**Background**

A rental firm hires out automation equipment to test laboratories and small factories. It needs a belt-driven linear module, supplied without a motor, to move fixtures, cameras and small tools. Every customer fits a different drive and payload. Units are dismantled after each hire, come back knocked and dusty, and must go out again after a short bench check.

**Goals**

- Carry 20 kg centred on the carriage, with the axis level or lying on its side.
- Give 500 N of working pull from a drive of at most 16 N m.
- Working stroke of at least 300 mm, at up to 1.5 m/s.
- With the belt released, the loaded carriage moves by hand with less than 25 N.
- 20,000 km of travel without greasing.
- Belt tension can be reset with hand tools while the payload stays on.
- The carriage has a flat mounting face that can be drilled to each order. Payloads larger than the carriage must pass over the whole axis.

**Constraints**

- At most 750 mm long, 140 mm wide and 85 mm high, and under 7 kg, so that one person can fit it.
- The customer's drive has a 14 mm shaft with a 5 x 5 mm key. It must fit at either end and on either side.
- The firm's brackets and limit switches are held by hammer nuts for slot 8 of the 30 series, and must go anywhere along both sides.
- Dry indoor use, with workshop dust.
- 300 units a year, at a selling price of about EUR 900.
- The maker is a small machine shop with hand assembly. One-off tooling must stay below EUR 15,000, and no job may need more than one fitter.

The designer's answer:

**What the drive and the payload ask for**

The drive limits the pulley. To get 500 N from 16 N m, its pitch radius can be at most 16 / 500 = 32 mm, before friction.

The payload is light by comparison. It weighs 200 N, or 50 N on each of four supports. With the axis on its side, two supports take 100 N each. A working force of 500 N at the mounting face acts 14 mm above the belt's line and adds 45 N to a support, with supports 80 mm apart.

Stopping matters more. With about 21 kg moving, 500 N brakes at 24 m/s², so a stop from 1.5 m/s takes 1.5² / (2 x 24) = 47 mm. The stroke must therefore be longer than 300 mm. With 364 mm between the buffers, only 32 mm would be left at each end, 15 mm too little. I set 434 mm, which leaves 67 mm: 47 mm for the stop, and 20 mm kept free for a shock absorber.

**A guide that needs no grease**

Plastic sliding pads are cheapest, but at a friction coefficient of 0.2 the payload alone drags 40 N, against 25 N allowed. A profiled rail with a ball carriage is narrower, but wants greasing and costs more than plain shafting. The price decides: four bought vee rollers, sealed for life, run on two hardened 10 mm rods.

The rods lie 53 mm apart, with the rollers outside them on axes 88 mm apart. This makes the carriage 126 mm wide, which the 140 mm limit allows. The near rollers are concentric and set the line. The far ones have pins 0.75 mm eccentric, to take out play. The weaker, eccentric rollers are rated at 1,000 N against a payload share of 100 N. With the axis on its side, the mounting face stands 34 mm out from the rods, which adds at least 200 x 34 / 53 / 2 = 64 N along each roller's axis. The 120° vee turns that into a further 64 x tan 60° = 111 N across it.

The rods sit in an aluminium guide rail of its own, on five M5 screws. One extrusion for beam and rail would save a joint, but a dented rod would then scrap the beam. The rail's lips are rolled over the rods, so rail and rods are replaced together.

**Two belt runs through a low axis**

A return run under the beam would stop it lying flat on a bench, so the belt returns inside. An AT10 belt 16 mm wide passes through a channel 20 mm wide, over a 2 mm floor.

The pulley has 18 teeth: pitch radius 18 x 10 / 2π = 28.6 mm. Full torque pulls 16 / 0.0286 = 559 N, which leaves 59 N for friction. One turn moves the carriage 180 mm, so 1.5 m/s is 500 rpm. With 19 teeth and the same running gap, the end block's top wall would shrink from 2 mm to 0.4 mm. With 16, the belt clamp would run only 0.8 mm above the rail.

Pretension is 600 N in each run, more than the 559 N pull, so the slack side stays tight. The tight side sees at most 600 + 559 = 1,159 N. I estimate the belt's allowable load at 2,190 N.

**End blocks that open sideways**

The flanged pulley is 59 mm across and its bearings 42 mm, so it can't enter a one-piece block through the bearing seats. A block with a side cover would need two different machined pieces. I split each block down the middle instead. Each half has two bolt slots, placed evenly above and below the hub, so one piece serves all four places. One set of milling programs then makes 1,200 halves a year.

The upper belt run tries to tip the block over the beam's top edge. At worst the moment is 1,159 x 31.6 - 600 x 25.6 = 21 N m. The bolts lie 7 mm below that edge, so together they see 3.0 kN. An M8 bolt drawn to 15 N m gives about 15 / (0.2 x 0.008) = 9.4 kN, and there are two. They are fit bolts: their 9 mm shanks locate the block in reamed holes in the beam. The bearings hide the heads from a straight driver, so each half has a window 54 mm high for an open spanner.

**A bore that outlasts changes of drive**

Boring the aluminium pulley for the shaft would save a part. But 16 N m at a 7 mm radius is 2,290 N on the key, and drives change at every hire. A stainless hub takes that wear. Its 14 mm bore and keyway run right through, so a drive fits from either side.

The pulley is shrunk onto the hub and keyed. I estimate that the fit alone carries 40 N m, still to be tested. Shrinking closes the bore slightly, so it is honed last.

Each hub turns in two sealed 6905 bearings. Each carries at most (1,159 + 600) / 2 = 880 N against a rating of 7,000 N. That gives (7,000 / 880)³ million turns, or about 90,000 km.

A 30 mm recess centres the customer's adapter. Two M5 threads 89 mm apart hold it, at 16 / 0.089 = 180 N each.

**Belt ends under a clear mounting face**

Each belt end is clamped to a tensioner that slides in a T-shaped channel under the carriage plate. Two M5 screws draw it inward, with 3 mm left to take up. Their heads stay below the mounting face and just above the end blocks, so a long hex key reaches them from the end with the payload on.

The clamp grips six teeth, all that half of the 130 mm plate holds. Each takes 1,159 / 6 = 193 N, or 1.65 MPa over its 7.3 x 16 mm root. Shoulders on the clamp bear against hooks on the tensioner, so the clamp screws carry no shear.

**Making 300 a year**

Beam, rail, plate and clamp are 6063-T6 extrusions, sawn and then machined. Their hollows and slots come from the dies, which also keeps the mass down. Milling such long sections from solid would cost too much at this price, and casting tools would strain the tooling budget. Halves and tensioners are milled from 6061-T6. Pulleys are cut from hobbed toothed bar, and their flanges are laser-cut.

Rollers, bearings, belt, keys, buffers and fasteners are bought. The module has no cables. Switches clamp in the side slots, and payload cables run beside the beam.

**Assembly and service**

Rods go into the rail, the rail onto the beam, and the carriage is run on from one end. The far halves and pulleys follow, then the open belt with its tensioners, and then the near halves. Tension screws, set screws and buffers go in at the end. A fitter can therefore lay the belt round open pulleys. To open a block later, the belt is slackened first.

**Check against the brief**

- Payload 20 kg: to be tested. On its side, a roller takes at least 211 N across and 64 N along its axis. Both are far below 1,000 N, but that single rating doesn't cover the two together, so the roller maker's limit for combined load is needed too.
- Pull 500 N: to be tested. The pulley gives 559 N, so friction may take no more than 59 N. The belt clamp needs a pull test, because six teeth in ordinary running mesh would carry only about 706 N. At that rate 1,159 N would take ten teeth and a 210 mm plate. Before release, the belt maker's figure for clamped teeth must bear out six, or clamp, plate and stroke must be laid out anew.
- Stroke 300 mm: met, at full speed over all 300 mm. The 434 mm between the buffers leave (434 - 300) / 2 = 67 mm at each end, and a stop by the drive takes 47 mm. A stop without the drive is missed: the buffers take a push by hand, not a crash. A loaded carriage that loses its drive at full speed brings at least 21 x 1.5² / 2 = 24 J, so before release each end must get a shock absorber for that energy. The plate meets only the top 10 mm of the end block, too little to house one, so it must stand beside the block, away from the drive, on a bracket in the side slot; with 67 - 47 = 20 mm of stroke it pushes with at least 24 / 0.02 = 1,200 N, and does so to one side of the carriage's middle. The absorber's size, the bracket, its hold in the slot and the load on the rollers have still to be worked out, and whether bracket and rollers bear the push is then to be tested. The model lacks the shock absorbers and their brackets.
- Speed 1.5 m/s and hand force 25 N: to be tested.
- 20,000 km: met by calculation for the pulley bearings; rollers and belt to be tested. If the rollers' 1,000 N is a dynamic rating, 211 N across gives (1,000 / 211)³ = 106 million turns of 83 mm, or only about 8,800 km, and stronger rollers must be fitted; their maker has to settle this first. The spanner windows stay open, so on the pulley's side the bearings' own seals are the only protection from dust, and whether they suffice isn't shown until the life test is run in dust.
- Tension reset with the payload on: met, with a hex key long enough to reach past the end block and any overhang of the payload. Roller play is set from above, so for that the payload comes off.
- Mounting face: met, with the payload passing 10 mm above the blocks. Deep holes fit only in the solid webs 25 mm either side of the middle, clear of the set screws that lock the tensioners.
- Size: met as drawn, 746 x 126 x 76 mm; the shock absorbers and their brackets must also keep within 750 x 140 x 85 mm.
- Mass under 7 kg: met by estimate, about 5.8 kg, which leaves 1.2 kg for the shock absorbers and their brackets; to be weighed.
- Drive shaft and hammer nuts: met, at both ends and along both sides of the beam. Brackets beside the beam must stay below 35 mm where the rollers pass over them. A drive that reaches more than 33 mm below its shaft needs the module raised off the bench, and one that reaches more than 43 mm above it fouls wide payloads.
- Price, tooling and 300 a year: not costed. Parts, machine hours and the dies for four extrusions must be reckoned up before any die is ordered. Shafting with bought rollers, one housing piece for four places and extruded sections serve all three.
- One fitter, and a short bench check between hires: to be tested on the first build.

The belt and the gaps between carriage and blocks are open, and the customer must guard them.

design.py (build123d, millimetres) builds the pieces and their assembly, and ends with product, the parts list, where each made piece names the folder of its shop programs. Its other words: bodies: what moves as one, the first standing still; joins: how the copies of a body hold; joints: a tree, each at 0 in the pose drawn; stops: copies that meet at the end of a range; couples: gears, screws, belts and cables; order: each copy with the way it comes from, and how far; show: about six seconds of the product at work; set: formed after fitting; in_place: wound, tied or threaded where it sits; carries: the load of its use; yearly: how many are made in a year; spec: the ratings, loads, sizes and flows of such a product; tools: tool points with their payload.

FILE: design.py
"""Belt-driven linear module: a roller carriage on an aluminium beam, sold as a bare axis without a drive."""

from math import degrees, pi, radians, sin, tan

from build123d import *


LEAD_IN = 0.5  # chamfer at bores, seats and shaft ends
SLIDE_PLAY = 0.3  # a side, where a piece slides in an extruded slot
CLEAR = {4: 4.5, 5: 5.5}  # clearance holes, ISO 273
PITCH = {4: 0.7, 5: 0.8, 8: 1.25}
ON_BASE = (Align.CENTER, Align.CENTER, Align.MIN)
FROM_TOP = (Align.CENTER, Align.CENTER, Align.MAX)

# Beam
BEAM_L, BEAM_W, BEAM_H, BEAM_R = 570, 60, 30, 1
SLOT_W, SLOT_Z = 8.2, 10  # slot 8 of the 30 series: its hammer nuts go in anywhere along the sides
SLOT_LIP, SLOT_D = 2, 9
SIDE_ROOM_W, SIDE_ROOM_D = 16.5, 2.5  # beyond this depth behind the lips, the room narrows at 45 degrees
TOP_ROOM_W = 12  # for the rail's flat nuts
BEAM_WALL, DIE_R = 2, 0.5
RETURN_W, RETURN_H = 20, 17  # the belt's return channel
PORT_Y, PORT_Z = 22, 23  # core holes for the end blocks' bolts
PORT_D, PORT_REAM, PORT_TAP = 6.8, 9.5, 26  # the mouths are reamed H7 for the bolts' shanks
SIDE_VOID = [(12, 2.5), (21.5, 2.5), (18.5, 5.5), (18.5, 16), (15.5, 19), (15.5, 27.5), (8.5, 27.5), (8.5, 21.5), (12, 21.5)]
VOID_R = 1

# Guide rail and rods
RAIL_W, RAIL_H = 56, 18.5
RAIL_L = BEAM_L - 1  # sawn short, so that the blocks bear on the beam alone
TROUGH_W = 28
TROUGH_D = 10
TONGUE_H = 1.5  # locates the rail in the beam's top slot
RAIL_SCREW, RAIL_PITCH = 5, 115
RAIL_SCREW_L, RAIL_SCREWS = 16, 5
SLOT_NUT_L, SLOT_NUT_W, SLOT_NUT_H = 16, 11.5, 5
ROD_D, ROD_L, ROD_Y, ROD_Z = 10, 546, 26.5, 42
SEAT_OPEN, LIP_RISE, LIP_ROOT = 0.4, 0.6, 20  # as extruded, the seats are wider and the top lips stand open

# End block: two like halves, each symmetric about the hub's height but for its screw holes
BLOCK_L, BLOCK_H = 88, 66
HALF_W = BEAM_W / 2
HUB_X, HUB_Z = 45, BLOCK_H / 2
CORNER = 0.5
CAVITY_R, CAVITY_D, MOUTH_IN = 31, 12, 20.5  # the belt's mouths lie between MOUTH_IN and CAVITY_R
FOOT_T = 12  # the wall that the bolt draws against the beam
WINDOW_W, WINDOW_H, WINDOW_R = 10, 54, 3.5  # an open 13 mm spanner swings a sixth of a turn in it
BOLT = 8
BOLT_L, SHANK_D, SHANK_L = 35, 9, 20.5  # DIN 609 fit bolts: their ground shanks locate the block on the beam
BOLT_SLOT = SHANK_D + 0.03  # F8
BOLT_SLOT_TO = PORT_Y + 0.1  # the slots end clear of the shanks, so that the halves close on each other
RECESS_D, RECESS_T = 18, 1.5  # the washer lies sunk in the foot
BOLT_OFF = HUB_Z - PORT_Z
EYE_D, LIP_T = 30, 4  # the eye centres the buyer's drive adapter
THROAT_D = 26  # behind the eye, the wall closes round the hub and shields the bearing
RELIEF_D, RELIEF_T = 39, 0.5  # keeps that wall off the bearing's seal and inner ring
CASE_SCREW, CASE_BORE_D, CASE_BORE_T = 5, 9, 5
CASE_SCREW_L = 45
CASE_HOLES = [(6, 21), (81, -27)]  # counterbored; their mirror images are tapped M5, and take the drive adapter too
CASE_THREADS = [(x, -y) for x, y in CASE_HOLES]
DOWEL_D, DOWEL_L, DOWEL_HOLE = 4, 16, 9
DOWEL_PILOT, DOWEL_PILOT_T = 3.8, 10
DOWELS = [(x, 0) for x, _ in CASE_HOLES]
BUFFER_D, BUFFER_H = 8, 3  # for a push by hand or at creep speed; the buyer's limit switches stop a run
STEM_D, STEM_L, STEM_SQUEEZE, BARB_D, BARB_L = 4, 7, 0.2, 4.7, 2
BUFFER_Y, BUFFER_OFF, STEM_HOLE = 24, 28.5, 8

# Belt AT10, ISO 17396
BELT_PITCH, BELT_W, BELT_BACK = 10, 16, 2
TOOTH_H, TOOTH_TIP, TOOTH_R, FLANK = 2.5, 5, 1.25, 25

# Pulley, hub and bearings
TEETH, PULLEY_D, PULLEY_W = 18, 55.45, 18  # cut from AT10 toothed bar
GAP_W, GAP_R, CREST_R = 5.4, 0.5, 0.6  # the belt's teeth seat on the gaps' flat floors and drive on their flanks
PITCH_R = TEETH * BELT_PITCH / (2 * pi)
PULLEY_X = BEAM_L / 2 + HUB_X
FLANGE_D, FLANGE_T, FLANGE_BORE = 59, 1, 42.2
SPIGOT_D, RIM_W, RIM_H = 42, 0.8, 0.5  # a rim on each spigot is rolled out over the flange
BOSS = PULLEY_W / 2 + FLANGE_T + RIM_H  # the pulley's faces, from its middle
BEARING_BORE, BEARING_D, BEARING_W, INNER_RING_D = 25, 42, 9, 30  # 6905-2RS
SHOULDER_D, SHOULDER_AT = 27.5, 14  # the bearings' inner rings stand on these
END_FLOAT = 0.2  # a side
BEARING_FLOOR = SHOULDER_AT + BEARING_W + END_FLOAT  # from the split face
HUB_L = BEAM_W - 2 * (LIP_T + END_FLOAT)
JOURNAL_D = BEARING_BORE + 0.01  # k5
PULLEY_BORE = 28  # H7
SEAT_D = PULLEY_BORE + 0.05  # u6: the pulley is shrunk on at 150 C
COLLAR_D, COLLAR_W = 32, 2  # the pulley stops on it
UNDERCUT_D, UNDERCUT_W = 24.6, 1.2  # the grinding wheel's run-out
DRIVE_BORE = 14  # H7, for a motor's or gearbox's shaft; sized last, by honing, once the pulley is shrunk on
DRIVE_KEY_W, DRIVE_KEY_TO = 5, 9.3  # DIN 6885-1, for the 5 x 5 key that such a shaft comes with
DISH_D, DISH_T = 20, 0.8  # seats the shaft's shoulder, or the washer of its end screw
KEY_W, KEY_H, KEY_L, KEY_AT, KEY_TO = 8, 7, 18, 10, 17.3  # DIN 6885 A; the floors of seat and keyway from the axis

# Carriage
CARRIAGE_X = 3  # from the middle of the stroke
PLATE_L, PLATE_W, PLATE_T, PLATE_Z = 130, 126, 20, 56
CHAMBER_W, CHAMBER_H = 28, 10
SKIN = (PLATE_T - CHAMBER_H) / 2
SCRIBE = 0.5  # the vee line along each side
ROLLER_X, ROLLER_Y, ACCESS_D = 40, 44, 26
ROLLER_D, ROLLER_W, VEE, VEE_ROOT_D = 30, 14, 120, 24.4
RACE_D, SHIELD_D, COLLAR_AF, RACE_PLAY = 16, 24, 14, 0.1
PIN_D, PIN_L, PIN_SOCKET, ECCENTRIC = 8, 16, 4, 0.75
SPRING_WASHER_D, SPRING_WASHER_BORE, SPRING_WASHER_T = 18, 8.4, 2  # DIN 6796

# Tensioners and belt clamps; heights count from the plate's underside
LAND_Z = HUB_Z + PULLEY_D / 2 - PLATE_Z  # the belt's land between its teeth
NOTCH_L, HEAD_L, HEAD_W = 14, 11, 40
HEAD_TOP = PLATE_T - 0.7  # head and screws stay under the payload's face when the belt tips them
NOTCH_W = HEAD_W + 2 * SLIDE_PLAY
NOSE = 1  # leads the tensioner into the plate
TAIL_W, TAIL_Z, WING_Z, WING_TOP, WING_PLAY = 36, 2, 5, 10, 0.2
GRIPPED = 6  # teeth: all that half the plate's length holds
TAIL_L = GRIPPED * BELT_PITCH
TAIL_X = PLATE_L / 2 - TAIL_L  # where tail, clamp and belt end
BELT_WAY = BELT_W + 2 * SLIDE_PLAY
SQUEEZE = 0.2  # of the belt, when the clamp is screwed down metal to metal
WAY_Z = LAND_Z + BELT_BACK - SQUEEZE
HOOK_X, HOOK_Z, HOOK_R, HOOK_GAP = 53, 0.2, 3, 0.2  # the belt pulls the clamp's shoulders against two hooks under the head
TENSION_SCREW, TENSION_Y, TENSION_Z = 5, 12.5, 15
TENSION_SCREW_L, TENSION_TAP = 30, 21
LOCK_SCREW, LOCK_SCREW_L, LOCK_X = 4, 10, 20  # set screws lock the tensioners
LOCK_Z = (WING_Z + WING_TOP) / 2
CLAMP_Z, CLAMP_NOSE, NOSE_Z = -3.5, 9, -1
CLAMP_SCREW, CLAMP_SCREW_L, SINK_D = 4, 12, 9  # drawn to 2 N m
CLAMP_HOLES = [(x, y) for x in (10, 45) for y in (-TENSION_Y, TENSION_Y)]

# Standard parts
M8_AF, M8_HEAD, M8_NUT = 13, 5.3, 6.8  # DIN 609, ISO 4032
WASHER_D, WASHER_T = 16, 1.6

HALF_STROKE = BEAM_L / 2 - BUFFER_H - PLATE_L / 2
TRAVEL = TEETH * BELT_PITCH / 360  # mm a degree of the pulley
BELT_TEETH = round((4 * PULLEY_X - 2 * TAIL_X) / BELT_PITCH) + TEETH
RAIL_XS = [(k - (RAIL_SCREWS - 1) / 2) * RAIL_PITCH for k in range(RAIL_SCREWS)]
ROLLERS = [(x, y) for y in (-ROLLER_Y, ROLLER_Y) for x in (-ROLLER_X, ROLLER_X)]  # near pair concentric, far pair eccentric


def mirrored(points):
    """An outline from its half at +x."""
    return points + [(-x, y) for x, y in reversed(points)]


def flanked(tip, height, at=0.0):
    """A belt tooth, or the gap for one: its tip lies on y = at, and it widens upward."""
    return mirrored([(tip / 2, at), (tip / 2 + height * tan(radians(FLANK)), at + height)])


def beam_section():
    mouth, room, knee = [(SLOT_W / 2, 0), (SLOT_W / 2, SLOT_LIP)], SIDE_ROOM_W / 2, SLOT_LIP + SIDE_ROOM_D
    with BuildSketch() as side_slot:
        Polygon(*mirrored([*mouth, (room, SLOT_LIP), (room, knee), (room - (SLOT_D - knee), SLOT_D)]), align=None)
    with BuildSketch() as top_slot:
        Polygon(*mirrored([*mouth, (TOP_ROOM_W / 2, SLOT_LIP), (TOP_ROOM_W / 2, SLOT_D)]), align=None)
    with BuildSketch() as voids:
        Polygon(*SIDE_VOID, align=None)
        mirror(about=Plane.YZ)
        with Locations((0, BEAM_WALL + RETURN_H / 2)):
            Rectangle(RETURN_W, RETURN_H)
        fillet(voids.vertices(), VOID_R)
    with BuildSketch() as section:
        Rectangle(BEAM_W, BEAM_H, align=(Align.CENTER, Align.MIN))
        with Locations(Location((BEAM_W / 2, SLOT_Z), 90), Location((-BEAM_W / 2, SLOT_Z), -90)):
            add(side_slot.sketch, mode=Mode.SUBTRACT)
        with Locations(Location((0, BEAM_H), 180)):
            add(top_slot.sketch, mode=Mode.SUBTRACT)
        fillet([v for v in section.vertices() if abs(v.X) < BEAM_W / 2 - 0.1 or 0.1 < v.Y < BEAM_H - 0.1], DIE_R)
        fillet([v for v in section.vertices() if abs(v.X) > BEAM_W / 2 - 0.1 and not 0.1 < v.Y < BEAM_H - 0.1], BEAM_R)
        add(voids.sketch, mode=Mode.SUBTRACT)
        with Locations((-PORT_Y, PORT_Z), (PORT_Y, PORT_Z)):
            Circle(PORT_D / 2, mode=Mode.SUBTRACT)
    return section.sketch


def make_beam():
    section = Plane.YZ * beam_section()
    with BuildPart() as beam:
        extrude(section, amount=BEAM_L / 2, both=True)
        for end in (-1, 1):
            with Locations(*[Plane((end * BEAM_L / 2, y, PORT_Z), z_dir=(end, 0, 0)) for y in (-PORT_Y, PORT_Y)]):
                CounterSinkHole(SHANK_D / 2, SHANK_D / 2 + LEAD_IN, PORT_REAM, 90)
                Hole(BOLT / 2, PORT_TAP)
    return beam.part


def rail_section(rolled=True):
    """The rods slide into the open seats, and the lips are then rolled shut."""
    tongue, wider = SLOT_W / 2 - SLIDE_PLAY, 0 if rolled else SEAT_OPEN / 2
    lip = [(RAIL_W / 2, RAIL_H)] if rolled else [(RAIL_W / 2, RAIL_H + LIP_RISE), (LIP_ROOT, RAIL_H)]
    seat = Vector(ROD_Y, ROD_Z - BEAM_H) + wider * Vector(1, 1).normalized()
    with BuildSketch() as section:
        Polygon(*mirrored([(tongue, -TONGUE_H), (tongue, 0), (RAIL_W / 2, 0), *lip, (TROUGH_W / 2, RAIL_H), (TROUGH_W / 2, RAIL_H - TROUGH_D)]), align=None)
        fillet([v for v in section.vertices() if abs(v.X) > tongue + 0.1 or v.Y < -0.1], DIE_R)
        with Locations((-seat.X, seat.Y), (seat.X, seat.Y)):
            Circle(ROD_D / 2 + wider, mode=Mode.SUBTRACT)  # the lips wrap more than half of the rod
    return section.sketch


def make_guide_rail(rolled=True):
    section = Plane.YZ * rail_section(rolled)
    with BuildPart() as rail:
        extrude(section, amount=RAIL_L / 2, both=True)
        with Locations(*[(x, 0, RAIL_H) for x in RAIL_XS]):
            Hole(CLEAR[RAIL_SCREW] / 2)
    return rail.part


def make_guide_rod():
    with BuildPart() as rod:
        Cylinder(ROD_D / 2, ROD_L)
        chamfer(rod.edges().filter_by(GeomType.CIRCLE), LEAD_IN)
    return rod.part


def make_housing_half():
    """x runs outward from the beam's end, z outward from the split face."""
    seat, eye = BEARING_FLOOR, HALF_W - LIP_T
    with BuildPart() as half:
        Box(BLOCK_L, BLOCK_H, HALF_W, align=(Align.MIN, Align.CENTER, Align.MIN))
        chamfer(half.edges().filter_by(Axis.Z), CORNER)
        with BuildSketch():  # room for the pulley, with a mouth for each run of the belt
            with Locations((HUB_X, 0)):
                Circle(CAVITY_R)
            Rectangle(HUB_X, 2 * CAVITY_R, align=(Align.MIN, Align.CENTER))
            Rectangle(FOOT_T, 2 * MOUTH_IN, align=(Align.MIN, Align.CENTER), mode=Mode.SUBTRACT)
        extrude(amount=CAVITY_D, mode=Mode.SUBTRACT)
        with BuildSketch(Plane.XZ.shift_origin((HUB_X, 0, 0))):  # bearing seat 42 H7, relief, throat and eye
            Polygon((0, CAVITY_D), (BEARING_D / 2 + LEAD_IN, CAVITY_D), (BEARING_D / 2, CAVITY_D + LEAD_IN), (BEARING_D / 2, seat),
                    (RELIEF_D / 2, seat), (RELIEF_D / 2, seat + RELIEF_T), (THROAT_D / 2, seat + RELIEF_T), (THROAT_D / 2, eye),
                    (EYE_D / 2, eye), (EYE_D / 2, HALF_W - LEAD_IN), (EYE_D / 2 + LEAD_IN, HALF_W), (0, HALF_W), align=None)
        revolve(axis=Axis((HUB_X, 0, 0), (0, 0, 1)), mode=Mode.SUBTRACT)
        with BuildSketch(Plane.XY.offset(CAVITY_D)):  # spanner window
            with Locations((FOOT_T + WINDOW_W / 2, 0)):
                RectangleRounded(WINDOW_W, WINDOW_H, WINDOW_R)
        extrude(amount=HALF_W, mode=Mode.SUBTRACT)
        with BuildSketch(Plane.YZ):  # open slots, by which the half slides under its bolt's head
            with Locations((-BOLT_OFF, 0), (BOLT_OFF, 0)):
                SlotCenterToCenter(2 * BOLT_SLOT_TO, BOLT_SLOT, rotation=90)
                RegularPolygon(BOLT_SLOT / 2 + LEAD_IN, 4)  # flares the slot's mouth
        extrude(amount=FOOT_T, mode=Mode.SUBTRACT)
        with BuildSketch(Plane.YZ.offset(FOOT_T)):  # the washer's recess runs along each slot, and breaks through the outer face
            with Locations((-BOLT_OFF, 0), (BOLT_OFF, 0)):
                SlotCenterToCenter(2 * PORT_Y, RECESS_D, rotation=90)
            Rectangle(2 * BOLT_OFF, BEAM_W)  # one flat floor from slot to slot, where the belt's upper run bends the foot
        extrude(amount=-RECESS_T, mode=Mode.SUBTRACT)
        with Locations(*[(x, y, HALF_W) for x, y in CASE_HOLES]):
            CounterBoreHole(CLEAR[CASE_SCREW] / 2, CASE_BORE_D / 2, CASE_BORE_T)
        with Locations(*[(x, y, HALF_W) for x, y in CASE_THREADS]):
            CounterSinkHole(CASE_SCREW / 2, CASE_SCREW / 2 + LEAD_IN, counter_sink_angle=90)
        with Locations(*CASE_THREADS):
            Cylinder(CLEAR[CASE_SCREW] / 2, CAVITY_D, align=ON_BASE, mode=Mode.SUBTRACT)
        with Locations(*[Plane((x, y, 0), z_dir=(0, 0, -1)) for x, y in DOWELS]):
            CounterSinkHole(DOWEL_D / 2, DOWEL_D / 2 + LEAD_IN, DOWEL_HOLE, 90)
            Hole(DOWEL_PILOT / 2, DOWEL_PILOT_T)
        with Locations(*[Plane((0, y, BUFFER_Y), z_dir=(-1, 0, 0)) for y in (-BUFFER_OFF, BUFFER_OFF)]):
            CounterSinkHole(STEM_D / 2, STEM_D / 2 + LEAD_IN, STEM_HOLE, 90)
    return half.part


def hub_end():
    """Radius and height of the hub's upper end, from the bearing's shoulder round to the bore."""
    shoulder, end = SHOULDER_D / 2, HUB_L / 2
    return [(shoulder, SHOULDER_AT), (UNDERCUT_D / 2, SHOULDER_AT), (UNDERCUT_D / 2, SHOULDER_AT + UNDERCUT_W),
            (JOURNAL_D / 2, SHOULDER_AT + UNDERCUT_W), (JOURNAL_D / 2, end - LEAD_IN), (JOURNAL_D / 2 - LEAD_IN, end),
            (DISH_D / 2, end), (DISH_D / 2, end - DISH_T), (DRIVE_BORE / 2 + LEAD_IN, end - DISH_T), (DRIVE_BORE / 2, end - DISH_T - LEAD_IN)]


def make_hub():
    upper, shoulder, seat = hub_end(), SHOULDER_D / 2, SEAT_D / 2
    middle = [(shoulder, -BOSS - COLLAR_W), (COLLAR_D / 2, -BOSS - COLLAR_W), (COLLAR_D / 2, -BOSS), (shoulder, -BOSS),  # collar
              (shoulder, UNDERCUT_W - BOSS), (seat, UNDERCUT_W - BOSS), (seat, BOSS - 2 * LEAD_IN), (shoulder, BOSS)]  # run-out, seat and its lead-in
    with BuildPart() as hub:
        with BuildSketch(Plane.XZ):
            Polygon(*middle, *upper, *[(r, -z) for r, z in reversed(upper)], align=None)
        revolve(axis=Axis.Z)
        with Locations((DRIVE_KEY_TO / 2, 0, 0)):
            Box(DRIVE_KEY_TO, DRIVE_KEY_W, HUB_L, mode=Mode.SUBTRACT)
        with BuildSketch(Plane.YZ.offset(-KEY_AT)):  # the pulley's keyseat, opposite the drive's keyway
            SlotOverall(KEY_L, KEY_W, rotation=90)
        extrude(amount=-KEY_H, mode=Mode.SUBTRACT)
    return hub.part


def pulley_section():
    root = PULLEY_D / 2 - TOOTH_H
    with BuildSketch() as gap:
        Polygon(*flanked(GAP_W, 2 * TOOTH_H, root), align=None)
        fillet(gap.vertices().group_by(Axis.Y)[0], GAP_R)
    with BuildSketch() as section:
        Circle(PULLEY_D / 2)
        with PolarLocations(0, TEETH, start_angle=-90):
            add(gap.sketch, mode=Mode.SUBTRACT)
        fillet([v for v in section.vertices() if Vector(v).length > PULLEY_D / 2 - 0.01], CREST_R)
    return section.sketch


def make_pulley(rolled=True):
    section = pulley_section()
    with BuildPart() as pulley:
        extrude(section, amount=PULLEY_W / 2, both=True)
        Cylinder(SPIGOT_D / 2, 2 * BOSS)
        Cylinder(PULLEY_BORE / 2, 2 * BOSS, mode=Mode.SUBTRACT)
        chamfer([e for e in pulley.edges().filter_by(GeomType.CIRCLE) if e.is_closed and e.radius < SPIGOT_D / 2 - RIM_W], LEAD_IN)
        with BuildSketch(Plane.XZ):  # the rims stand up from the faces until they are rolled out
            r, z = (SPIGOT_D / 2 + RIM_W / 2, BOSS - RIM_H / 2) if rolled else (SPIGOT_D / 2 - RIM_W / 2, BOSS + RIM_H / 2)
            with Locations((r, -z), (r, z)):
                Rectangle(RIM_W, RIM_H)
        revolve(axis=Axis.Z)
        with Locations((KEY_TO / 2, 0, 0)):
            Box(KEY_TO, KEY_W, 2 * BOSS, mode=Mode.SUBTRACT)
    return pulley.part


def make_ring(outside, bore, thick):
    with BuildPart() as ring:
        with BuildSketch():
            Circle(outside / 2)
            Circle(bore / 2, mode=Mode.SUBTRACT)
        extrude(amount=thick)
    return ring.part


def make_pulley_flange():
    return make_ring(FLANGE_D, FLANGE_BORE, FLANGE_T)


def plate_section():
    neck, room = TAIL_W / 2 + SLIDE_PLAY, NOTCH_W / 2
    ledge, roof = WING_Z - WING_PLAY, WING_TOP + WING_PLAY
    with BuildSketch() as section:
        Rectangle(PLATE_W, PLATE_T, align=(Align.CENTER, Align.MIN))
        Polygon(*mirrored([(neck, 0), (neck, ledge), (room, ledge), (room, roof)]), align=None, mode=Mode.SUBTRACT)  # guides the tensioners
        with Locations((-ROLLER_Y, PLATE_T / 2), (ROLLER_Y, PLATE_T / 2)):
            Rectangle(CHAMBER_W, CHAMBER_H, mode=Mode.SUBTRACT)
        fillet(section.vertices(), DIE_R)
        with Locations((-PLATE_W / 2, PLATE_T / 2), (PLATE_W / 2, PLATE_T / 2)):
            RegularPolygon(SCRIBE, 4, mode=Mode.SUBTRACT)
    return section.sketch


def make_carriage_plate():
    """The top is plain; a buyer's own pattern is drilled to order in the solid webs."""
    section = Plane.YZ * plate_section()
    with BuildPart() as plate:
        extrude(section, amount=PLATE_L / 2, both=True)
        with BuildSketch(Plane.XY.offset(WING_TOP)):  # a notch for each tensioner's head
            with Locations((-PLATE_L / 2, 0), (PLATE_L / 2, 0)):
                Rectangle(2 * NOTCH_L, NOTCH_W)
        extrude(amount=PLATE_T, mode=Mode.SUBTRACT)
        with Locations(*[(x, y, PLATE_T) for x, y in ROLLERS]):
            Hole(ACCESS_D / 2, PLATE_T / 2)
        with Locations(*[Plane((x, y, 0), z_dir=(0, 0, -1)) for x, y in ROLLERS]):
            CounterSinkHole(PIN_D / 2, PIN_D / 2 + LEAD_IN, PLATE_T / 2, 90)  # 8 H7 for the roller's pin
        for end in (-1, 1):
            with Locations(*[Plane((end * (PLATE_L / 2 - NOTCH_L), y, TENSION_Z), z_dir=(end, 0, 0)) for y in (-TENSION_Y, TENSION_Y)]):
                CounterSinkHole(TENSION_SCREW / 2, TENSION_SCREW / 2 + LEAD_IN, TENSION_TAP, 90)
                Hole((TENSION_SCREW - PITCH[TENSION_SCREW]) / 2, TENSION_TAP + 3 * PITCH[TENSION_SCREW])
        with Locations(*[Plane((x, PLATE_W / 2, LOCK_Z), z_dir=(0, 1, 0)) for x in (-LOCK_X, LOCK_X)]):  # through the far chamber
            CounterBoreHole(LOCK_SCREW / 2, CLEAR[LOCK_SCREW] / 2, PLATE_W / 2 - ROLLER_Y, (PLATE_W - HEAD_W) / 2)
    return plate.part


def make_tensioner():
    """x runs from the tail's end to the head's face; z counts from the plate's underside."""
    with BuildPart() as tensioner:
        with BuildSketch(Plane.YZ):
            Polygon(*mirrored([(BELT_WAY / 2, WAY_Z), (BELT_WAY / 2, TAIL_Z), (TAIL_W / 2, TAIL_Z), (TAIL_W / 2, WING_Z), (HEAD_W / 2, WING_Z), (HEAD_W / 2, WING_TOP)]), align=None)
        extrude(amount=TAIL_L)
        chamfer([e for e in tensioner.edges().filter_by(Axis.Z).group_by(Axis.X)[0] if abs(e.center().Y) > BELT_WAY], NOSE)
        with BuildSketch(Plane.XY.offset(WING_TOP)) as head:
            with Locations((TAIL_L - HEAD_L / 2, 0)):
                Rectangle(HEAD_L, HEAD_W)
            chamfer(head.vertices().group_by(Axis.X)[0], NOSE)
        extrude(amount=HEAD_TOP - WING_TOP)
        with BuildSketch(Plane.XY.offset(TAIL_Z)):  # a hook on each side of the belt
            way, side = BELT_WAY / 2, TAIL_W / 2
            Polygon((HOOK_X, way + HOOK_R), (HOOK_X + HOOK_R, way), (TAIL_L, way), (TAIL_L, side), (HOOK_X, side), align=None)
            mirror(about=Plane.XZ)
        extrude(amount=HOOK_Z - TAIL_Z, dir=(0, 0, 1))
        with Locations(*[Plane((TAIL_L, y, TENSION_Z), z_dir=(1, 0, 0)) for y in (-TENSION_Y, TENSION_Y)]):
            Hole(CLEAR[TENSION_SCREW] / 2, HEAD_L)
        with Locations(*[(x, y, WING_TOP) for x, y in CLAMP_HOLES]):
            Hole(CLAMP_SCREW / 2)
    return tensioner.part


def clamp_section():
    with BuildSketch() as section:
        Polygon((0, CLAMP_Z), (TAIL_L - CLAMP_NOSE, CLAMP_Z), (TAIL_L, NOSE_Z), (TAIL_L, LAND_Z), (0, LAND_Z), align=None)
        with Locations(*[((k + 0.5) * BELT_PITCH, 0) for k in range(GRIPPED)]):
            Polygon(*flanked(GAP_W, TOOTH_H, LAND_Z - TOOTH_H), align=None, mode=Mode.SUBTRACT)
        fillet(section.vertices(), DIE_R)
    return section.sketch


def make_belt_clamp():
    # Cut from toothed section; it lies under the tensioner, in the same frame
    section = Plane.XZ * clamp_section()
    with BuildPart() as clamp:
        extrude(section, amount=TAIL_W / 2, both=True)
        with BuildSketch(Plane.XY.offset(TAIL_Z)):  # the tensioner's seat, on each side of the teeth
            Rectangle(TAIL_L, TAIL_W, align=(Align.MIN, Align.CENTER))
            Rectangle(TAIL_L, BELT_W, align=(Align.MIN, Align.CENTER), mode=Mode.SUBTRACT)
        extrude(amount=LAND_Z, mode=Mode.SUBTRACT)
        with BuildSketch(Plane.XY.offset(HOOK_Z - HOOK_GAP)):  # a step for each hook
            with Locations(*[(HOOK_X, side * (BELT_W + TAIL_W) / 2) for side in (-1, 1)]):
                RectangleRounded(TAIL_W, TAIL_W, HOOK_R, align=(Align.MIN, Align.CENTER))
        extrude(amount=LAND_Z, mode=Mode.SUBTRACT)
        with Locations(*[Plane((x, y, CLAMP_Z), z_dir=(0, 0, -1)) for x, y in CLAMP_HOLES]):
            CounterSinkHole(CLEAR[CLAMP_SCREW] / 2, SINK_D / 2, counter_sink_angle=90)
    return clamp.part


# Bought parts

def on_belt(run):
    """Where the belt is after that run from the middle of its upper span, toward +x: the centre that it curves round, and how far it has turned."""
    span, wrap = 2 * PULLEY_X, pi * PITCH_R
    laps, run = divmod(run + PULLEY_X, span + wrap)
    side = -1 if laps % 2 else 1
    return side * (min(run, span) - PULLEY_X), 180 * (laps % 2) + degrees(max(run - span, 0) / PITCH_R)


BELT_PLACES = [on_belt(CARRIAGE_X + TAIL_X + (k + 0.5) * BELT_PITCH) for k in range(BELT_TEETH)]


def make_belt():
    with BuildSketch() as tooth:
        Polygon(*flanked(TOOTH_TIP, TOOTH_H + BELT_BACK / 4, PULLEY_D / 2 - TOOTH_H), align=None)
        fillet(tooth.vertices().group_by(Axis.Y)[0], TOOTH_R)
    with BuildPart() as belt:
        with BuildSketch(Plane.XZ.offset(-BELT_W / 2)):
            SlotCenterToCenter(2 * PULLEY_X, PULLEY_D + 2 * BELT_BACK)
            SlotCenterToCenter(2 * PULLEY_X, PULLEY_D, mode=Mode.SUBTRACT)
            with Locations((CARRIAGE_X, PULLEY_D / 2)):  # its two ends lie in the carriage
                Rectangle(2 * TAIL_X, 4 * BELT_BACK, mode=Mode.SUBTRACT)
            with Locations(*[Location((x, 0), -turn) for x, turn in BELT_PLACES]):
                add(tooth.sketch)
        extrude(amount=BELT_W)
    return belt.part


def make_roller_ring():
    apex = ROLLER_Y - ROD_Y - ROD_D / 2 / sin(radians(VEE / 2))
    root, rim = [(d / 2 - apex) * tan(radians(VEE / 2)) for d in (VEE_ROOT_D, ROLLER_D)]
    side = ROLLER_W / 2
    upper = [(VEE_ROOT_D / 2, root), (ROLLER_D / 2, rim), (ROLLER_D / 2, side - LEAD_IN), (ROLLER_D / 2 - LEAD_IN, side),
             (SHIELD_D / 2, side), (SHIELD_D / 2, side - LEAD_IN), ((RACE_D + RACE_PLAY) / 2, side - LEAD_IN)]
    with BuildPart() as ring:
        with BuildSketch(Plane.XZ):
            Polygon(*upper, *[(r, -z) for r, z in reversed(upper)], align=None)
        revolve(axis=Axis.Z)
    return ring.part


def make_roller_pin(offset):
    """Its origin is on the stud's axis, where the collar meets the plate."""
    drop = PLATE_Z - ROD_Z
    with BuildPart() as pin:
        Cylinder(PIN_D / 2, PIN_L, align=ON_BASE)
        chamfer(pin.edges().sort_by(Axis.Z)[-1], LEAD_IN)
        with BuildSketch():
            with Locations((offset, 0)):
                RegularPolygon(COLLAR_AF / 2, 6, major_radius=False)
        extrude(amount=ROLLER_W / 2 - drop)
        with Locations((offset, 0, -drop)):
            Cylinder(RACE_D / 2, ROLLER_W)
        with BuildSketch(Plane.XY.offset(PIN_L - PIN_SOCKET), Plane((offset, 0, -drop - ROLLER_W / 2))):
            RegularPolygon(PIN_SOCKET / 2, 6, major_radius=False)
        extrude(amount=PIN_SOCKET, mode=Mode.SUBTRACT)
    return pin.part


def make_cap_screw(d, length):
    head, key = 8.5, 4  # ISO 4762 M5
    with BuildPart() as screw:
        Cylinder(head / 2, d, align=ON_BASE)
        Cylinder(d / 2, length, align=FROM_TOP)
        rims = screw.edges().filter_by(GeomType.CIRCLE).sort_by(Axis.Z)
        chamfer([rims[0], rims[-1]], d / 10)
        with BuildSketch(Plane.XY.offset(d)):
            RegularPolygon(key / 2, 6, major_radius=False)
        extrude(amount=-0.55 * d, mode=Mode.SUBTRACT)
    return screw.part


def make_clamp_screw():
    head, key = 8.96, 2.5  # ISO 10642 M4
    with BuildPart() as screw:
        Cone(CLAMP_SCREW / 2, head / 2, (head - CLAMP_SCREW) / 2, align=FROM_TOP)
        Cylinder(CLAMP_SCREW / 2, CLAMP_SCREW_L, align=FROM_TOP)
        with BuildSketch():
            RegularPolygon(key / 2, 6, major_radius=False)
        extrude(amount=-1.8, mode=Mode.SUBTRACT)
    return screw.part


def make_lock_screw():
    key = 2  # ISO 4026 M4
    with BuildPart() as screw:
        Cylinder(LOCK_SCREW / 2, LOCK_SCREW_L, align=FROM_TOP)
        chamfer(screw.edges().sort_by(Axis.Z)[0], LEAD_IN)
        with BuildSketch():
            RegularPolygon(key / 2, 6, major_radius=False)
        extrude(amount=-key, mode=Mode.SUBTRACT)
    return screw.part


def make_block_bolt():
    with BuildPart() as bolt:
        with BuildSketch():
            RegularPolygon(M8_AF / 2, 6, major_radius=False)
        extrude(amount=M8_HEAD)
        Cylinder(SHANK_D / 2, SHANK_L, align=FROM_TOP)
        chamfer(bolt.edges().sort_by(Axis.Z)[0], LEAD_IN / 2)
        Cylinder(BOLT / 2, BOLT_L, align=FROM_TOP)
        chamfer(bolt.edges().sort_by(Axis.Z)[0], LEAD_IN)
    return bolt.part


def make_block_washer():
    bore, lug = SHANK_D + 1, 1.5  # three lugs keep it under the bolt's head
    with BuildPart() as washer:
        with BuildSketch():
            Circle(WASHER_D / 2)
            Circle(bore / 2, mode=Mode.SUBTRACT)
            with PolarLocations((SHANK_D + lug) / 2, 3):
                Rectangle(lug, lug)
        extrude(amount=WASHER_T)
    return washer.part


def make_roller_nut():
    with BuildPart() as nut:
        with BuildSketch():
            RegularPolygon(M8_AF / 2, 6, major_radius=False)
            Circle(PIN_D / 2, mode=Mode.SUBTRACT)
        extrude(amount=M8_NUT)
    return nut.part


def make_slot_nut():
    with BuildPart() as nut:
        Box(SLOT_NUT_L, SLOT_NUT_W, SLOT_NUT_H, align=FROM_TOP)
        chamfer(nut.edges().filter_by(Axis.X).group_by(Axis.Z)[0], LEAD_IN)
        Hole(RAIL_SCREW / 2)
    return nut.part


def make_dowel():
    with BuildPart() as dowel:
        Cylinder(DOWEL_D / 2, DOWEL_L, align=ON_BASE)
        chamfer(dowel.edges().filter_by(GeomType.CIRCLE), DOWEL_D / 10)
    return dowel.part


def make_key():
    with BuildPart() as key:
        with BuildSketch(Plane.YZ):
            SlotOverall(KEY_L, KEY_W, rotation=90)
        extrude(amount=KEY_H)
    return key.part


def make_buffer():
    with BuildPart() as buffer:
        Cylinder(BUFFER_D / 2, BUFFER_H, align=ON_BASE)
        fillet(buffer.edges().sort_by(Axis.Z)[-1], BUFFER_H / 3)
        Cylinder((STEM_D + STEM_SQUEEZE) / 2, STEM_L, align=FROM_TOP)
        chamfer(buffer.edges().sort_by(Axis.Z)[0], LEAD_IN)
        with Locations((0, 0, -BARB_L), (0, 0, -2 * BARB_L)):
            Cone(STEM_D / 2, BARB_D / 2, BARB_L, align=FROM_TOP)
    return buffer.part


# Places

def gap_phase(x):
    """The turn, within one pitch, at which the pulley at x takes the belt's teeth."""
    return next(turn for at, turn in BELT_PLACES if at == x and turn % 180) % (360 / TEETH)


ENDS = [Rot(0, 0, turn) * Pos(BEAM_L / 2, 0, 0) for turn in (0, 180)]  # right, left
HALVES = [end * Pos(0, 0, HUB_Z) * Rot(tip, 0, 0) for end in ENDS for tip in (90, -90)]  # right near, right far, left far, left near
KEY_TEETH = (0, 2)  # whole teeth by which each hub's keyway is turned
HUBS = [Pos(x, 0, HUB_Z) * Rot(90, 0, 0) * Rot(0, 0, 90 - gap_phase(x) - k * 360 / TEETH) for x, k in zip((PULLEY_X, -PULLEY_X), KEY_TEETH)]
HUB_SIDES = [hub * Rot(flip, 0, 0) for hub in HUBS for flip in (0, 180)]
CARRIAGE = Pos(CARRIAGE_X, 0, PLATE_Z)
TAILS = [CARRIAGE * Rot(0, 0, turn) * Pos(TAIL_X, 0, 0) for turn in (0, 180)]
BOLT_SEATS = [end * Pos(FOOT_T - RECESS_T, y, PORT_Z) * Rot(0, 90, 0) for end in ENDS for y in (-PORT_Y, PORT_Y)]  # right near, right far, left far, left near
RINGS = [(CARRIAGE_X + x + ECCENTRIC * (y > 0), y, ROD_Z) for x, y in ROLLERS]  # eccentrics stand in the middle of their throw

if __name__ == "__main__":
    rod, half, hub, pulley, flange = make_guide_rod(), make_housing_half(), make_hub(), make_pulley(), make_pulley_flange()
    tensioner, clamp, key, buffer, dowel = make_tensioner(), make_belt_clamp(), make_key(), make_buffer(), make_dowel()
    inner, outer = make_ring(INNER_RING_D, BEARING_BORE, BEARING_W), make_ring(BEARING_D, INNER_RING_D + RACE_PLAY, BEARING_W)
    ring, plain_pin, offset_pin = make_roller_ring(), make_roller_pin(0), make_roller_pin(ECCENTRIC)
    spring_washer, nut = make_ring(SPRING_WASHER_D, SPRING_WASHER_BORE, SPRING_WASHER_T), make_roller_nut()
    washer, bolt, slot_nut = make_block_washer(), make_block_bolt(), make_slot_nut()
    rail_screw, case_screw = make_cap_screw(RAIL_SCREW, RAIL_SCREW_L), make_cap_screw(CASE_SCREW, CASE_SCREW_L)
    tension_screw, clamp_screw, lock_screw = make_cap_screw(TENSION_SCREW, TENSION_SCREW_L), make_clamp_screw(), make_lock_screw()
    assembly = Compound(children=[
        Location() * make_beam(),  # Beam-1
        Pos(0, 0, BEAM_H) * make_guide_rail(),  # Guide rail-1
        *[Pos(0, y, ROD_Z) * Rot(0, 90, 0) * rod for y in (-ROD_Y, ROD_Y)],  # Guide rod
        *[Pos(x, 0, BEAM_H - SLOT_LIP) * slot_nut for x in RAIL_XS],  # Slot nut
        *[Pos(x, 0, BEAM_H + RAIL_H - TROUGH_D) * rail_screw for x in RAIL_XS],  # Rail screw
        *[place * half for place in HALVES],  # Housing half
        *[place * Pos(x, y, -DOWEL_L / 2) * dowel for place in HALVES[::2] for x, y in DOWELS],  # Dowel
        *[place * Pos(x, y, HALF_W - CASE_BORE_T) * case_screw for place in HALVES for x, y in CASE_HOLES],  # Housing screw
        *[place * washer for place in BOLT_SEATS],  # Block washer
        *[place * Pos(0, 0, WASHER_T) * bolt for place in BOLT_SEATS],  # Block bolt
        *[end * Pos(0, y, HUB_Z + BUFFER_OFF) * Rot(0, -90, 0) * buffer for end in ENDS for y in (-BUFFER_Y, BUFFER_Y)],  # Buffer
        *[place * Rot(0, 0, 180) * hub for place in HUBS],  # Hub
        *[place * Pos(KEY_AT, 0, 0) * key for place in HUBS],  # Key
        *[place * pulley for place in HUBS],  # Pulley
        *[place * Pos(0, 0, PULLEY_W / 2) * flange for place in HUB_SIDES],  # Pulley flange
        *[place * Pos(0, 0, SHOULDER_AT) * inner for place in HUB_SIDES],  # Bearing inner ring
        *[place * Pos(0, 0, SHOULDER_AT) * outer for place in HUB_SIDES],  # Bearing outer ring
        Pos(0, 0, HUB_Z) * make_belt(),  # Belt-1
        CARRIAGE * make_carriage_plate(),  # Carriage plate-1
        *[CARRIAGE * Pos(x, y, 0) * plain_pin for x, y in ROLLERS[:2]],  # Concentric pin
        *[CARRIAGE * Pos(x, y, 0) * offset_pin for x, y in ROLLERS[2:]],  # Eccentric pin
        *[Pos(*at) * ring for at in RINGS[:2]],  # Concentric roller
        *[Pos(*at) * ring for at in RINGS[2:]],  # Eccentric roller
        *[CARRIAGE * Pos(x, y, SKIN) * spring_washer for x, y in ROLLERS],  # Spring washer
        *[CARRIAGE * Pos(x, y, SKIN + SPRING_WASHER_T) * nut for x, y in ROLLERS],  # Roller nut
        *[place * tensioner for place in TAILS],  # Tensioner
        *[place * clamp for place in TAILS],  # Belt clamp
        *[place * Pos(x, y, CLAMP_Z) * Rot(180, 0, 0) * clamp_screw for place in TAILS for x, y in CLAMP_HOLES],  # Clamp screw
        *[place * Pos(TAIL_L, y, TENSION_Z) * Rot(0, 90, 0) * tension_screw for place in TAILS for y in (-TENSION_Y, TENSION_Y)],  # Tension screw
        *[CARRIAGE * Pos(x, HEAD_W / 2 + LOCK_SCREW_L, LOCK_Z) * Rot(-90, 0, 0) * lock_screw for x in (LOCK_X, -LOCK_X)],  # Lock screw
    ])


def copies(name, *numbers):
    return [f"{name}-{n}" for n in numbers]


def put(names, way, travel):
    return {"put": names, "from": way, "travel": travel}


UP, DOWN, RIGHT, LEFT, NEAR, FAR = [0, 0, 1], [0, 0, -1], [1, 0, 0], [-1, 0, 0], [0, -1, 0], [0, 1, 0]
FOUR, FIVE = (1, 2, 3, 4), (1, 2, 3, 4, 5)
ROLLER_NAMES = copies("Concentric roller", 1, 2) + copies("Eccentric roller", 1, 2)
PIN_NAMES = copies("Concentric pin", 1, 2) + copies("Eccentric pin", 1, 2)
CONCENTRIC = "guide roller 30 x 14 for 10 mm rod, concentric M8 pin, double-row ball bearing, sealed, 1300 N"
ECCENTRIC_ROLLER = "guide roller 30 x 14 for 10 mm rod, eccentric M8 pin, double-row ball bearing, sealed, 1000 N"
BEARING = f"deep-groove ball bearing 6905-2RS, {BEARING_BORE} x {BEARING_D} x {BEARING_W}, sealed, 7000 N"
PIN_THREAD = [{"male": True, "d": PIN_D, "pitch": PITCH[PIN_D], "from": [0, 0, SKIN], "to": [0, 0, PIN_L]}]
TOP = [CARRIAGE_X, 0, PLATE_Z + PLATE_T]
PAYLOAD = 20
PULL, PRETENSION = 500, 600
TORQUE = 16  # N m that the buyer's drive may give


def turning(n):
    """What turns with hub n."""
    return [f"Hub-{n}", f"Key-{n}", f"Pulley-{n}", *[f"{name}-{k}" for name in ("Pulley flange", "Bearing inner ring") for k in (2 * n - 1, 2 * n)]]


def pulley_groups(n):
    """The pulley gets its flanges, and is then shrunk onto its hub. When it is cold, the drive bore is honed to H7, and the bearings go on."""
    near, far = 2 * n - 1, 2 * n
    key_way = [round(v, 4) for v in Plane(HUBS[n - 1]).x_dir]
    flanged = [{"put": [f"Pulley-{n}"]}, put([f"Pulley flange-{far}"], FAR, 10), put([f"Pulley flange-{near}"], NEAR, 10)]
    return [{"group": f"flanged pulley {n}", "steps": flanged}, {"group": f"pulley {n}", "steps": [
        {"put": [f"Hub-{n}"]}, put([f"Key-{n}"], key_way, 10), put([f"@flanged pulley {n}"], NEAR, 40),
        put([f"Bearing inner ring-{far}", f"Bearing outer ring-{far}"], FAR, 15),
        put([f"Bearing inner ring-{near}", f"Bearing outer ring-{near}"], NEAR, 15)]}]


def tensioner_group(n):
    # The belt's end lies between clamp and tensioner when the four screws are tightened, and goes home with them
    return {"group": f"tensioner {n}", "steps": [
        {"put": [f"Tensioner-{n}"]}, put([f"Belt clamp-{n}"], DOWN, 10), put(copies("Clamp screw", *range(4 * n - 3, 4 * n + 1)), DOWN, 15)]}


def bolt_group(n):
    return {"group": f"bolt {n}", "steps": [{"put": [f"Block bolt-{n}"]}, put([f"Block washer-{n}"], LEFT if n < 3 else RIGHT, 40)]}


product = {
    "name": "Belt-driven linear module with roller carriage",
    "yearly": 300,
    "pieces": {
        "Beam": {"folder": "beam", "material": "aluminium 6063-T6", "finish": "aluminium"},
        "Guide rail": {"folder": "guide_rail", "material": "aluminium 6063-T6", "finish": "aluminium", "set": True},
        "Guide rod": {"folder": "guide_rod", "material": "hardened shaft steel", "finish": "chrome"},
        "Housing half": {"folder": "housing_half", "material": "aluminium 6061-T6", "finish": "black anodised"},
        "Hub": {"folder": "hub", "material": "stainless steel 303", "finish": "stainless steel"},
        "Pulley": {"folder": "pulley", "material": "aluminium 6061-T6", "finish": "aluminium", "set": True},
        "Pulley flange": {"folder": "pulley_flange", "material": "stainless steel 304", "finish": "stainless steel"},
        "Carriage plate": {"folder": "carriage_plate", "material": "aluminium 6063-T6", "finish": "aluminium"},
        "Tensioner": {"folder": "tensioner", "material": "aluminium 6061-T6", "finish": "aluminium"},
        "Belt clamp": {"folder": "belt_clamp", "material": "aluminium 6063-T6", "finish": "aluminium"},
        "Belt": {"bought": "timing belt 16 AT10, polyurethane with steel cords, open length of 149 teeth", "material": "TPU", "finish": "white plastic", "grams": 143},
        "Concentric pin": {"bought": CONCENTRIC, "material": "bearing steel 100Cr6", "finish": "blackened steel", "grams": 32, "threads": PIN_THREAD},
        "Concentric roller": {"bought": CONCENTRIC, "material": "bearing steel 100Cr6", "finish": "steel", "grams": 38},
        "Eccentric pin": {"bought": ECCENTRIC_ROLLER, "material": "bearing steel 100Cr6", "finish": "blackened steel", "grams": 32, "threads": PIN_THREAD},
        "Eccentric roller": {"bought": ECCENTRIC_ROLLER, "material": "bearing steel 100Cr6", "finish": "steel", "grams": 38},
        "Spring washer": {"bought": "conical spring washer DIN 6796 M8", "material": "spring steel", "finish": "blackened steel", "grams": 3},
        "Roller nut": {"bought": f"ISO4032 M{PIN_D}", "finish": "stainless steel"},
        "Bearing inner ring": {"bought": BEARING, "material": "bearing steel 100Cr6", "finish": "steel", "grams": 14},
        "Bearing outer ring": {"bought": BEARING, "material": "bearing steel 100Cr6", "finish": "steel", "grams": 29},
        "Key": {"bought": f"parallel key DIN 6885 A {KEY_W}x{KEY_H}x{KEY_L}", "material": "steel C45", "finish": "steel", "grams": 7},
        "Buffer": {"bought": "push-in rubber buffer 8 x 3 with a barbed stem for a 4 mm hole", "material": "rubber NBR", "finish": "black rubber", "grams": 0.3},
        "Slot nut": {"bought": "flat slot nut M5, 16 x 11.5 x 5, for slot 8", "material": "mild steel S235", "finish": "zinc steel", "grams": 6,
                     "threads": [{"male": False, "d": RAIL_SCREW, "pitch": PITCH[RAIL_SCREW], "from": [0, 0, 0], "to": [0, 0, -SLOT_NUT_H]}]},
        # Screws and bolts are set with medium thread-locker; the roller nuts have their spring washers.
        "Rail screw": {"bought": f"ISO4762 M{RAIL_SCREW}x{RAIL_SCREW_L}", "finish": "stainless steel"},
        "Housing screw": {"bought": f"ISO4762 M{CASE_SCREW}x{CASE_SCREW_L}", "finish": "stainless steel"},
        "Tension screw": {"bought": f"ISO4762 M{TENSION_SCREW}x{TENSION_SCREW_L}", "finish": "blackened steel"},
        "Lock screw": {"bought": f"ISO4026 M{LOCK_SCREW}x{LOCK_SCREW_L}", "finish": "stainless steel"},
        "Clamp screw": {"bought": f"ISO10642 M{CLAMP_SCREW}x{CLAMP_SCREW_L}", "finish": "stainless steel"},
        "Block bolt": {"bought": f"hexagon fit bolt DIN 609 M{BOLT}x{BOLT_L} 8.8, shank {SHANK_D} k6", "material": "bolt steel 23MnB4", "finish": "zinc steel", "grams": 21,
                       "threads": [{"male": True, "d": BOLT, "pitch": PITCH[BOLT], "from": [0, 0, -SHANK_L], "to": [0, 0, -BOLT_L]}]},
        "Block washer": {"bought": f"captive washer {WASHER_D} x {WASHER_T} for a {SHANK_D} mm shank", "material": "mild steel S235", "finish": "zinc steel", "grams": 1.6},
        "Dowel": {"bought": f"ISO2338 {DOWEL_D}x{DOWEL_L}"},
    },
    "bodies": {
        "frame": ["Beam-1"],
        "carriage": ["Carriage plate-1", *PIN_NAMES, *copies("Spring washer", *FOUR), *copies("Roller nut", *FOUR), *copies("Tensioner", 1, 2),
                     *copies("Belt clamp", 1, 2), *copies("Clamp screw", *range(1, 9)), *copies("Tension screw", *FOUR), *copies("Lock screw", 1, 2)],
        "drive pulley": turning(1),
        "return pulley": turning(2),
        **{f"roller {n}": [name] for n, name in enumerate(ROLLER_NAMES, 1)},
    },
    "joins": [
        *[[f"Guide rod-{n}", "Guide rail-1", "crimp"] for n in (1, 2)],
        *[[f"Pulley-{(n + 1) // 2}", f"Pulley flange-{n}", "stake"] for n in FOUR],
        *[[f"Bearing inner ring-{n}", f"Hub-{(n + 1) // 2}", "press"] for n in FOUR],
        *[[f"Pulley-{n}", f"Hub-{n}", "press"] for n in (1, 2)],
        *[[f"Buffer-{n}", f"Housing half-{n}", "press"] for n in FOUR],
    ],
    "joints": [
        {"name": "stroke", "type": "slide", "on": "frame", "moves": "carriage", "at": [CARRIAGE_X, 0, ROD_Z], "axis": RIGHT,
         "range": [-HALF_STROKE - CARRIAGE_X, HALF_STROKE - CARRIAGE_X]},
        {"name": "drive pulley", "type": "hinge", "on": "frame", "moves": "drive pulley", "at": [PULLEY_X, 0, HUB_Z], "axis": FAR,
         "range": [(-HALF_STROKE - CARRIAGE_X) / TRAVEL, (HALF_STROKE - CARRIAGE_X) / TRAVEL]},
        {"name": "return pulley", "type": "hinge", "on": "frame", "moves": "return pulley", "at": [-PULLEY_X, 0, HUB_Z], "axis": FAR},
        *[{"name": f"roller {n}", "type": "hinge", "on": "carriage", "moves": f"roller {n}", "at": list(at), "axis": UP} for n, at in enumerate(RINGS, 1)],
    ],
    "stops": [
        {"joint": "stroke", "at": HALF_STROKE - CARRIAGE_X, "between": ["Carriage plate-1", "Buffer-1"]},
        {"joint": "stroke", "at": -HALF_STROKE - CARRIAGE_X, "between": ["Carriage plate-1", "Buffer-3"]},
    ],
    "couples": [  # the belt is open: it runs from one clamp round both pulleys to the other, and each clamp is listed with the pulley at its span's end
        {"follows": "stroke", "drive": "drive pulley", "ratio": TRAVEL, "between": ["Belt clamp-1", "Pulley-1"], "belt": "Belt-1"},
        {"follows": "return pulley", "drive": "stroke", "ratio": 1 / TRAVEL, "between": ["Pulley-2", "Belt clamp-2"], "belt": "Belt-1"},
        *[{"follows": f"roller {n}", "drive": "stroke", "between": [name, f"Guide rod-{(n + 1) // 2}"], "friction": True} for n, name in enumerate(ROLLER_NAMES, 1)],
    ],
    "order": [
        {"put": ["Beam-1"]},
        put(copies("Slot nut", *FIVE), RIGHT, BEAM_L),
        {"group": "guide", "steps": [{"put": ["Guide rail-1"]}, put(copies("Guide rod", 1, 2), RIGHT, BEAM_L)]},
        put(["@guide"], UP, 10),
        put(copies("Rail screw", *FIVE), UP, 30),
        {"group": "carriage", "steps": [
            {"put": ["Carriage plate-1"]},
            *[put([pin, roller], DOWN, 20) for pin, roller in zip(PIN_NAMES, ROLLER_NAMES)],
            put(copies("Spring washer", *FOUR), UP, 20), put(copies("Roller nut", *FOUR), UP, 20)]},
        put(["@carriage"], RIGHT, 360),
        # A straight driver runs the bolts in, half a turn short.
        *[step for n in FOUR for step in (bolt_group(n), put([f"@bolt {n}"], RIGHT if n < 3 else LEFT, 30))],
        # One arm holds each pulley by its near bearing; the other slides the far half onto bearing and fitted shank, and nips that bolt up.
        *pulley_groups(1), put(["@pulley 1"], RIGHT, 40),
        put(["Housing half-2"], FAR, 40),
        *pulley_groups(2), put(["@pulley 2"], LEFT, 40),
        put(["Housing half-3"], FAR, 40),
        put(copies("Dowel", *FOUR), NEAR, 45),
        {"put": ["Belt-1"], "in_place": "threaded"},
        tensioner_group(1), put(["@tensioner 1"], RIGHT, 65),
        tensioner_group(2), put(["@tensioner 2"], LEFT, 65),
        put(copies("Housing half", 1, 4), NEAR, 40),
        put(copies("Housing screw", 1, 2, 7, 8), NEAR, 55),
        put(copies("Housing screw", 3, 4, 5, 6), FAR, 55),
        # With the blocks closed, a torque spanner draws the four bolts to 15 N m through the windows.
        put(copies("Tension screw", 1, 2), RIGHT, 35),
        put(copies("Tension screw", 3, 4), LEFT, 35),
        put(copies("Lock screw", 1, 2), FAR, 50),
        put(copies("Buffer", 1, 2), LEFT, 12),
        put(copies("Buffer", 3, 4), RIGHT, 12),
    ],
    "show": [{"move": {"drive pulley": 420}, "seconds": 1.5}, {"move": {"drive pulley": -432}, "seconds": 3}, {"move": {"drive pulley": 0}, "seconds": 1.5}],
    # No motor, brake, encoder or cable is sold with it: the buyer's drive goes into either side of either hub.
    # The buyer bolts it down with hammer nuts in the side slots, and guards the belt and the gaps between carriage and blocks.
    "tools": [{"on": "Carriage plate-1", "at": TOP, "payload_kg": PAYLOAD}],
    "carries": [{"on": ["Carriage plate-1"], "newtons": 10 * PAYLOAD}],
    "spec": {
        "size": [BEAM_L + 2 * BLOCK_L, PLATE_W, PLATE_Z + PLATE_T],
        "grams": 5800,
        "work": [{"drive": "drive pulley", "by": "motor", "out": "stroke", "travel": 2 * HALF_STROKE, "newtons": PULL, "rated": 1000 * TORQUE}],
        "loads": [{"joint": "drive pulley", "newton_metres": TORQUE}, {"on": "Carriage plate-1", "newtons": 10 * PAYLOAD, "way": FAR, "at": TOP},
                  *[{"on": f"Pulley-{n}", "newtons": 2 * PRETENSION + PULL, "way": way, "at": [x, 0, HUB_Z]} for n, way, x in ((1, LEFT, PULLEY_X), (2, RIGHT, -PULLEY_X))],
                  *[{"on": f"Belt clamp-{n}", "newtons": PRETENSION + PULL, "way": way, "at": [CARRIAGE_X + way[0] * (TAIL_X + TAIL_L / 2), 0, PLATE_Z + LAND_Z]}
                    for n, way in ((1, RIGHT), (2, LEFT))]],
    },
}
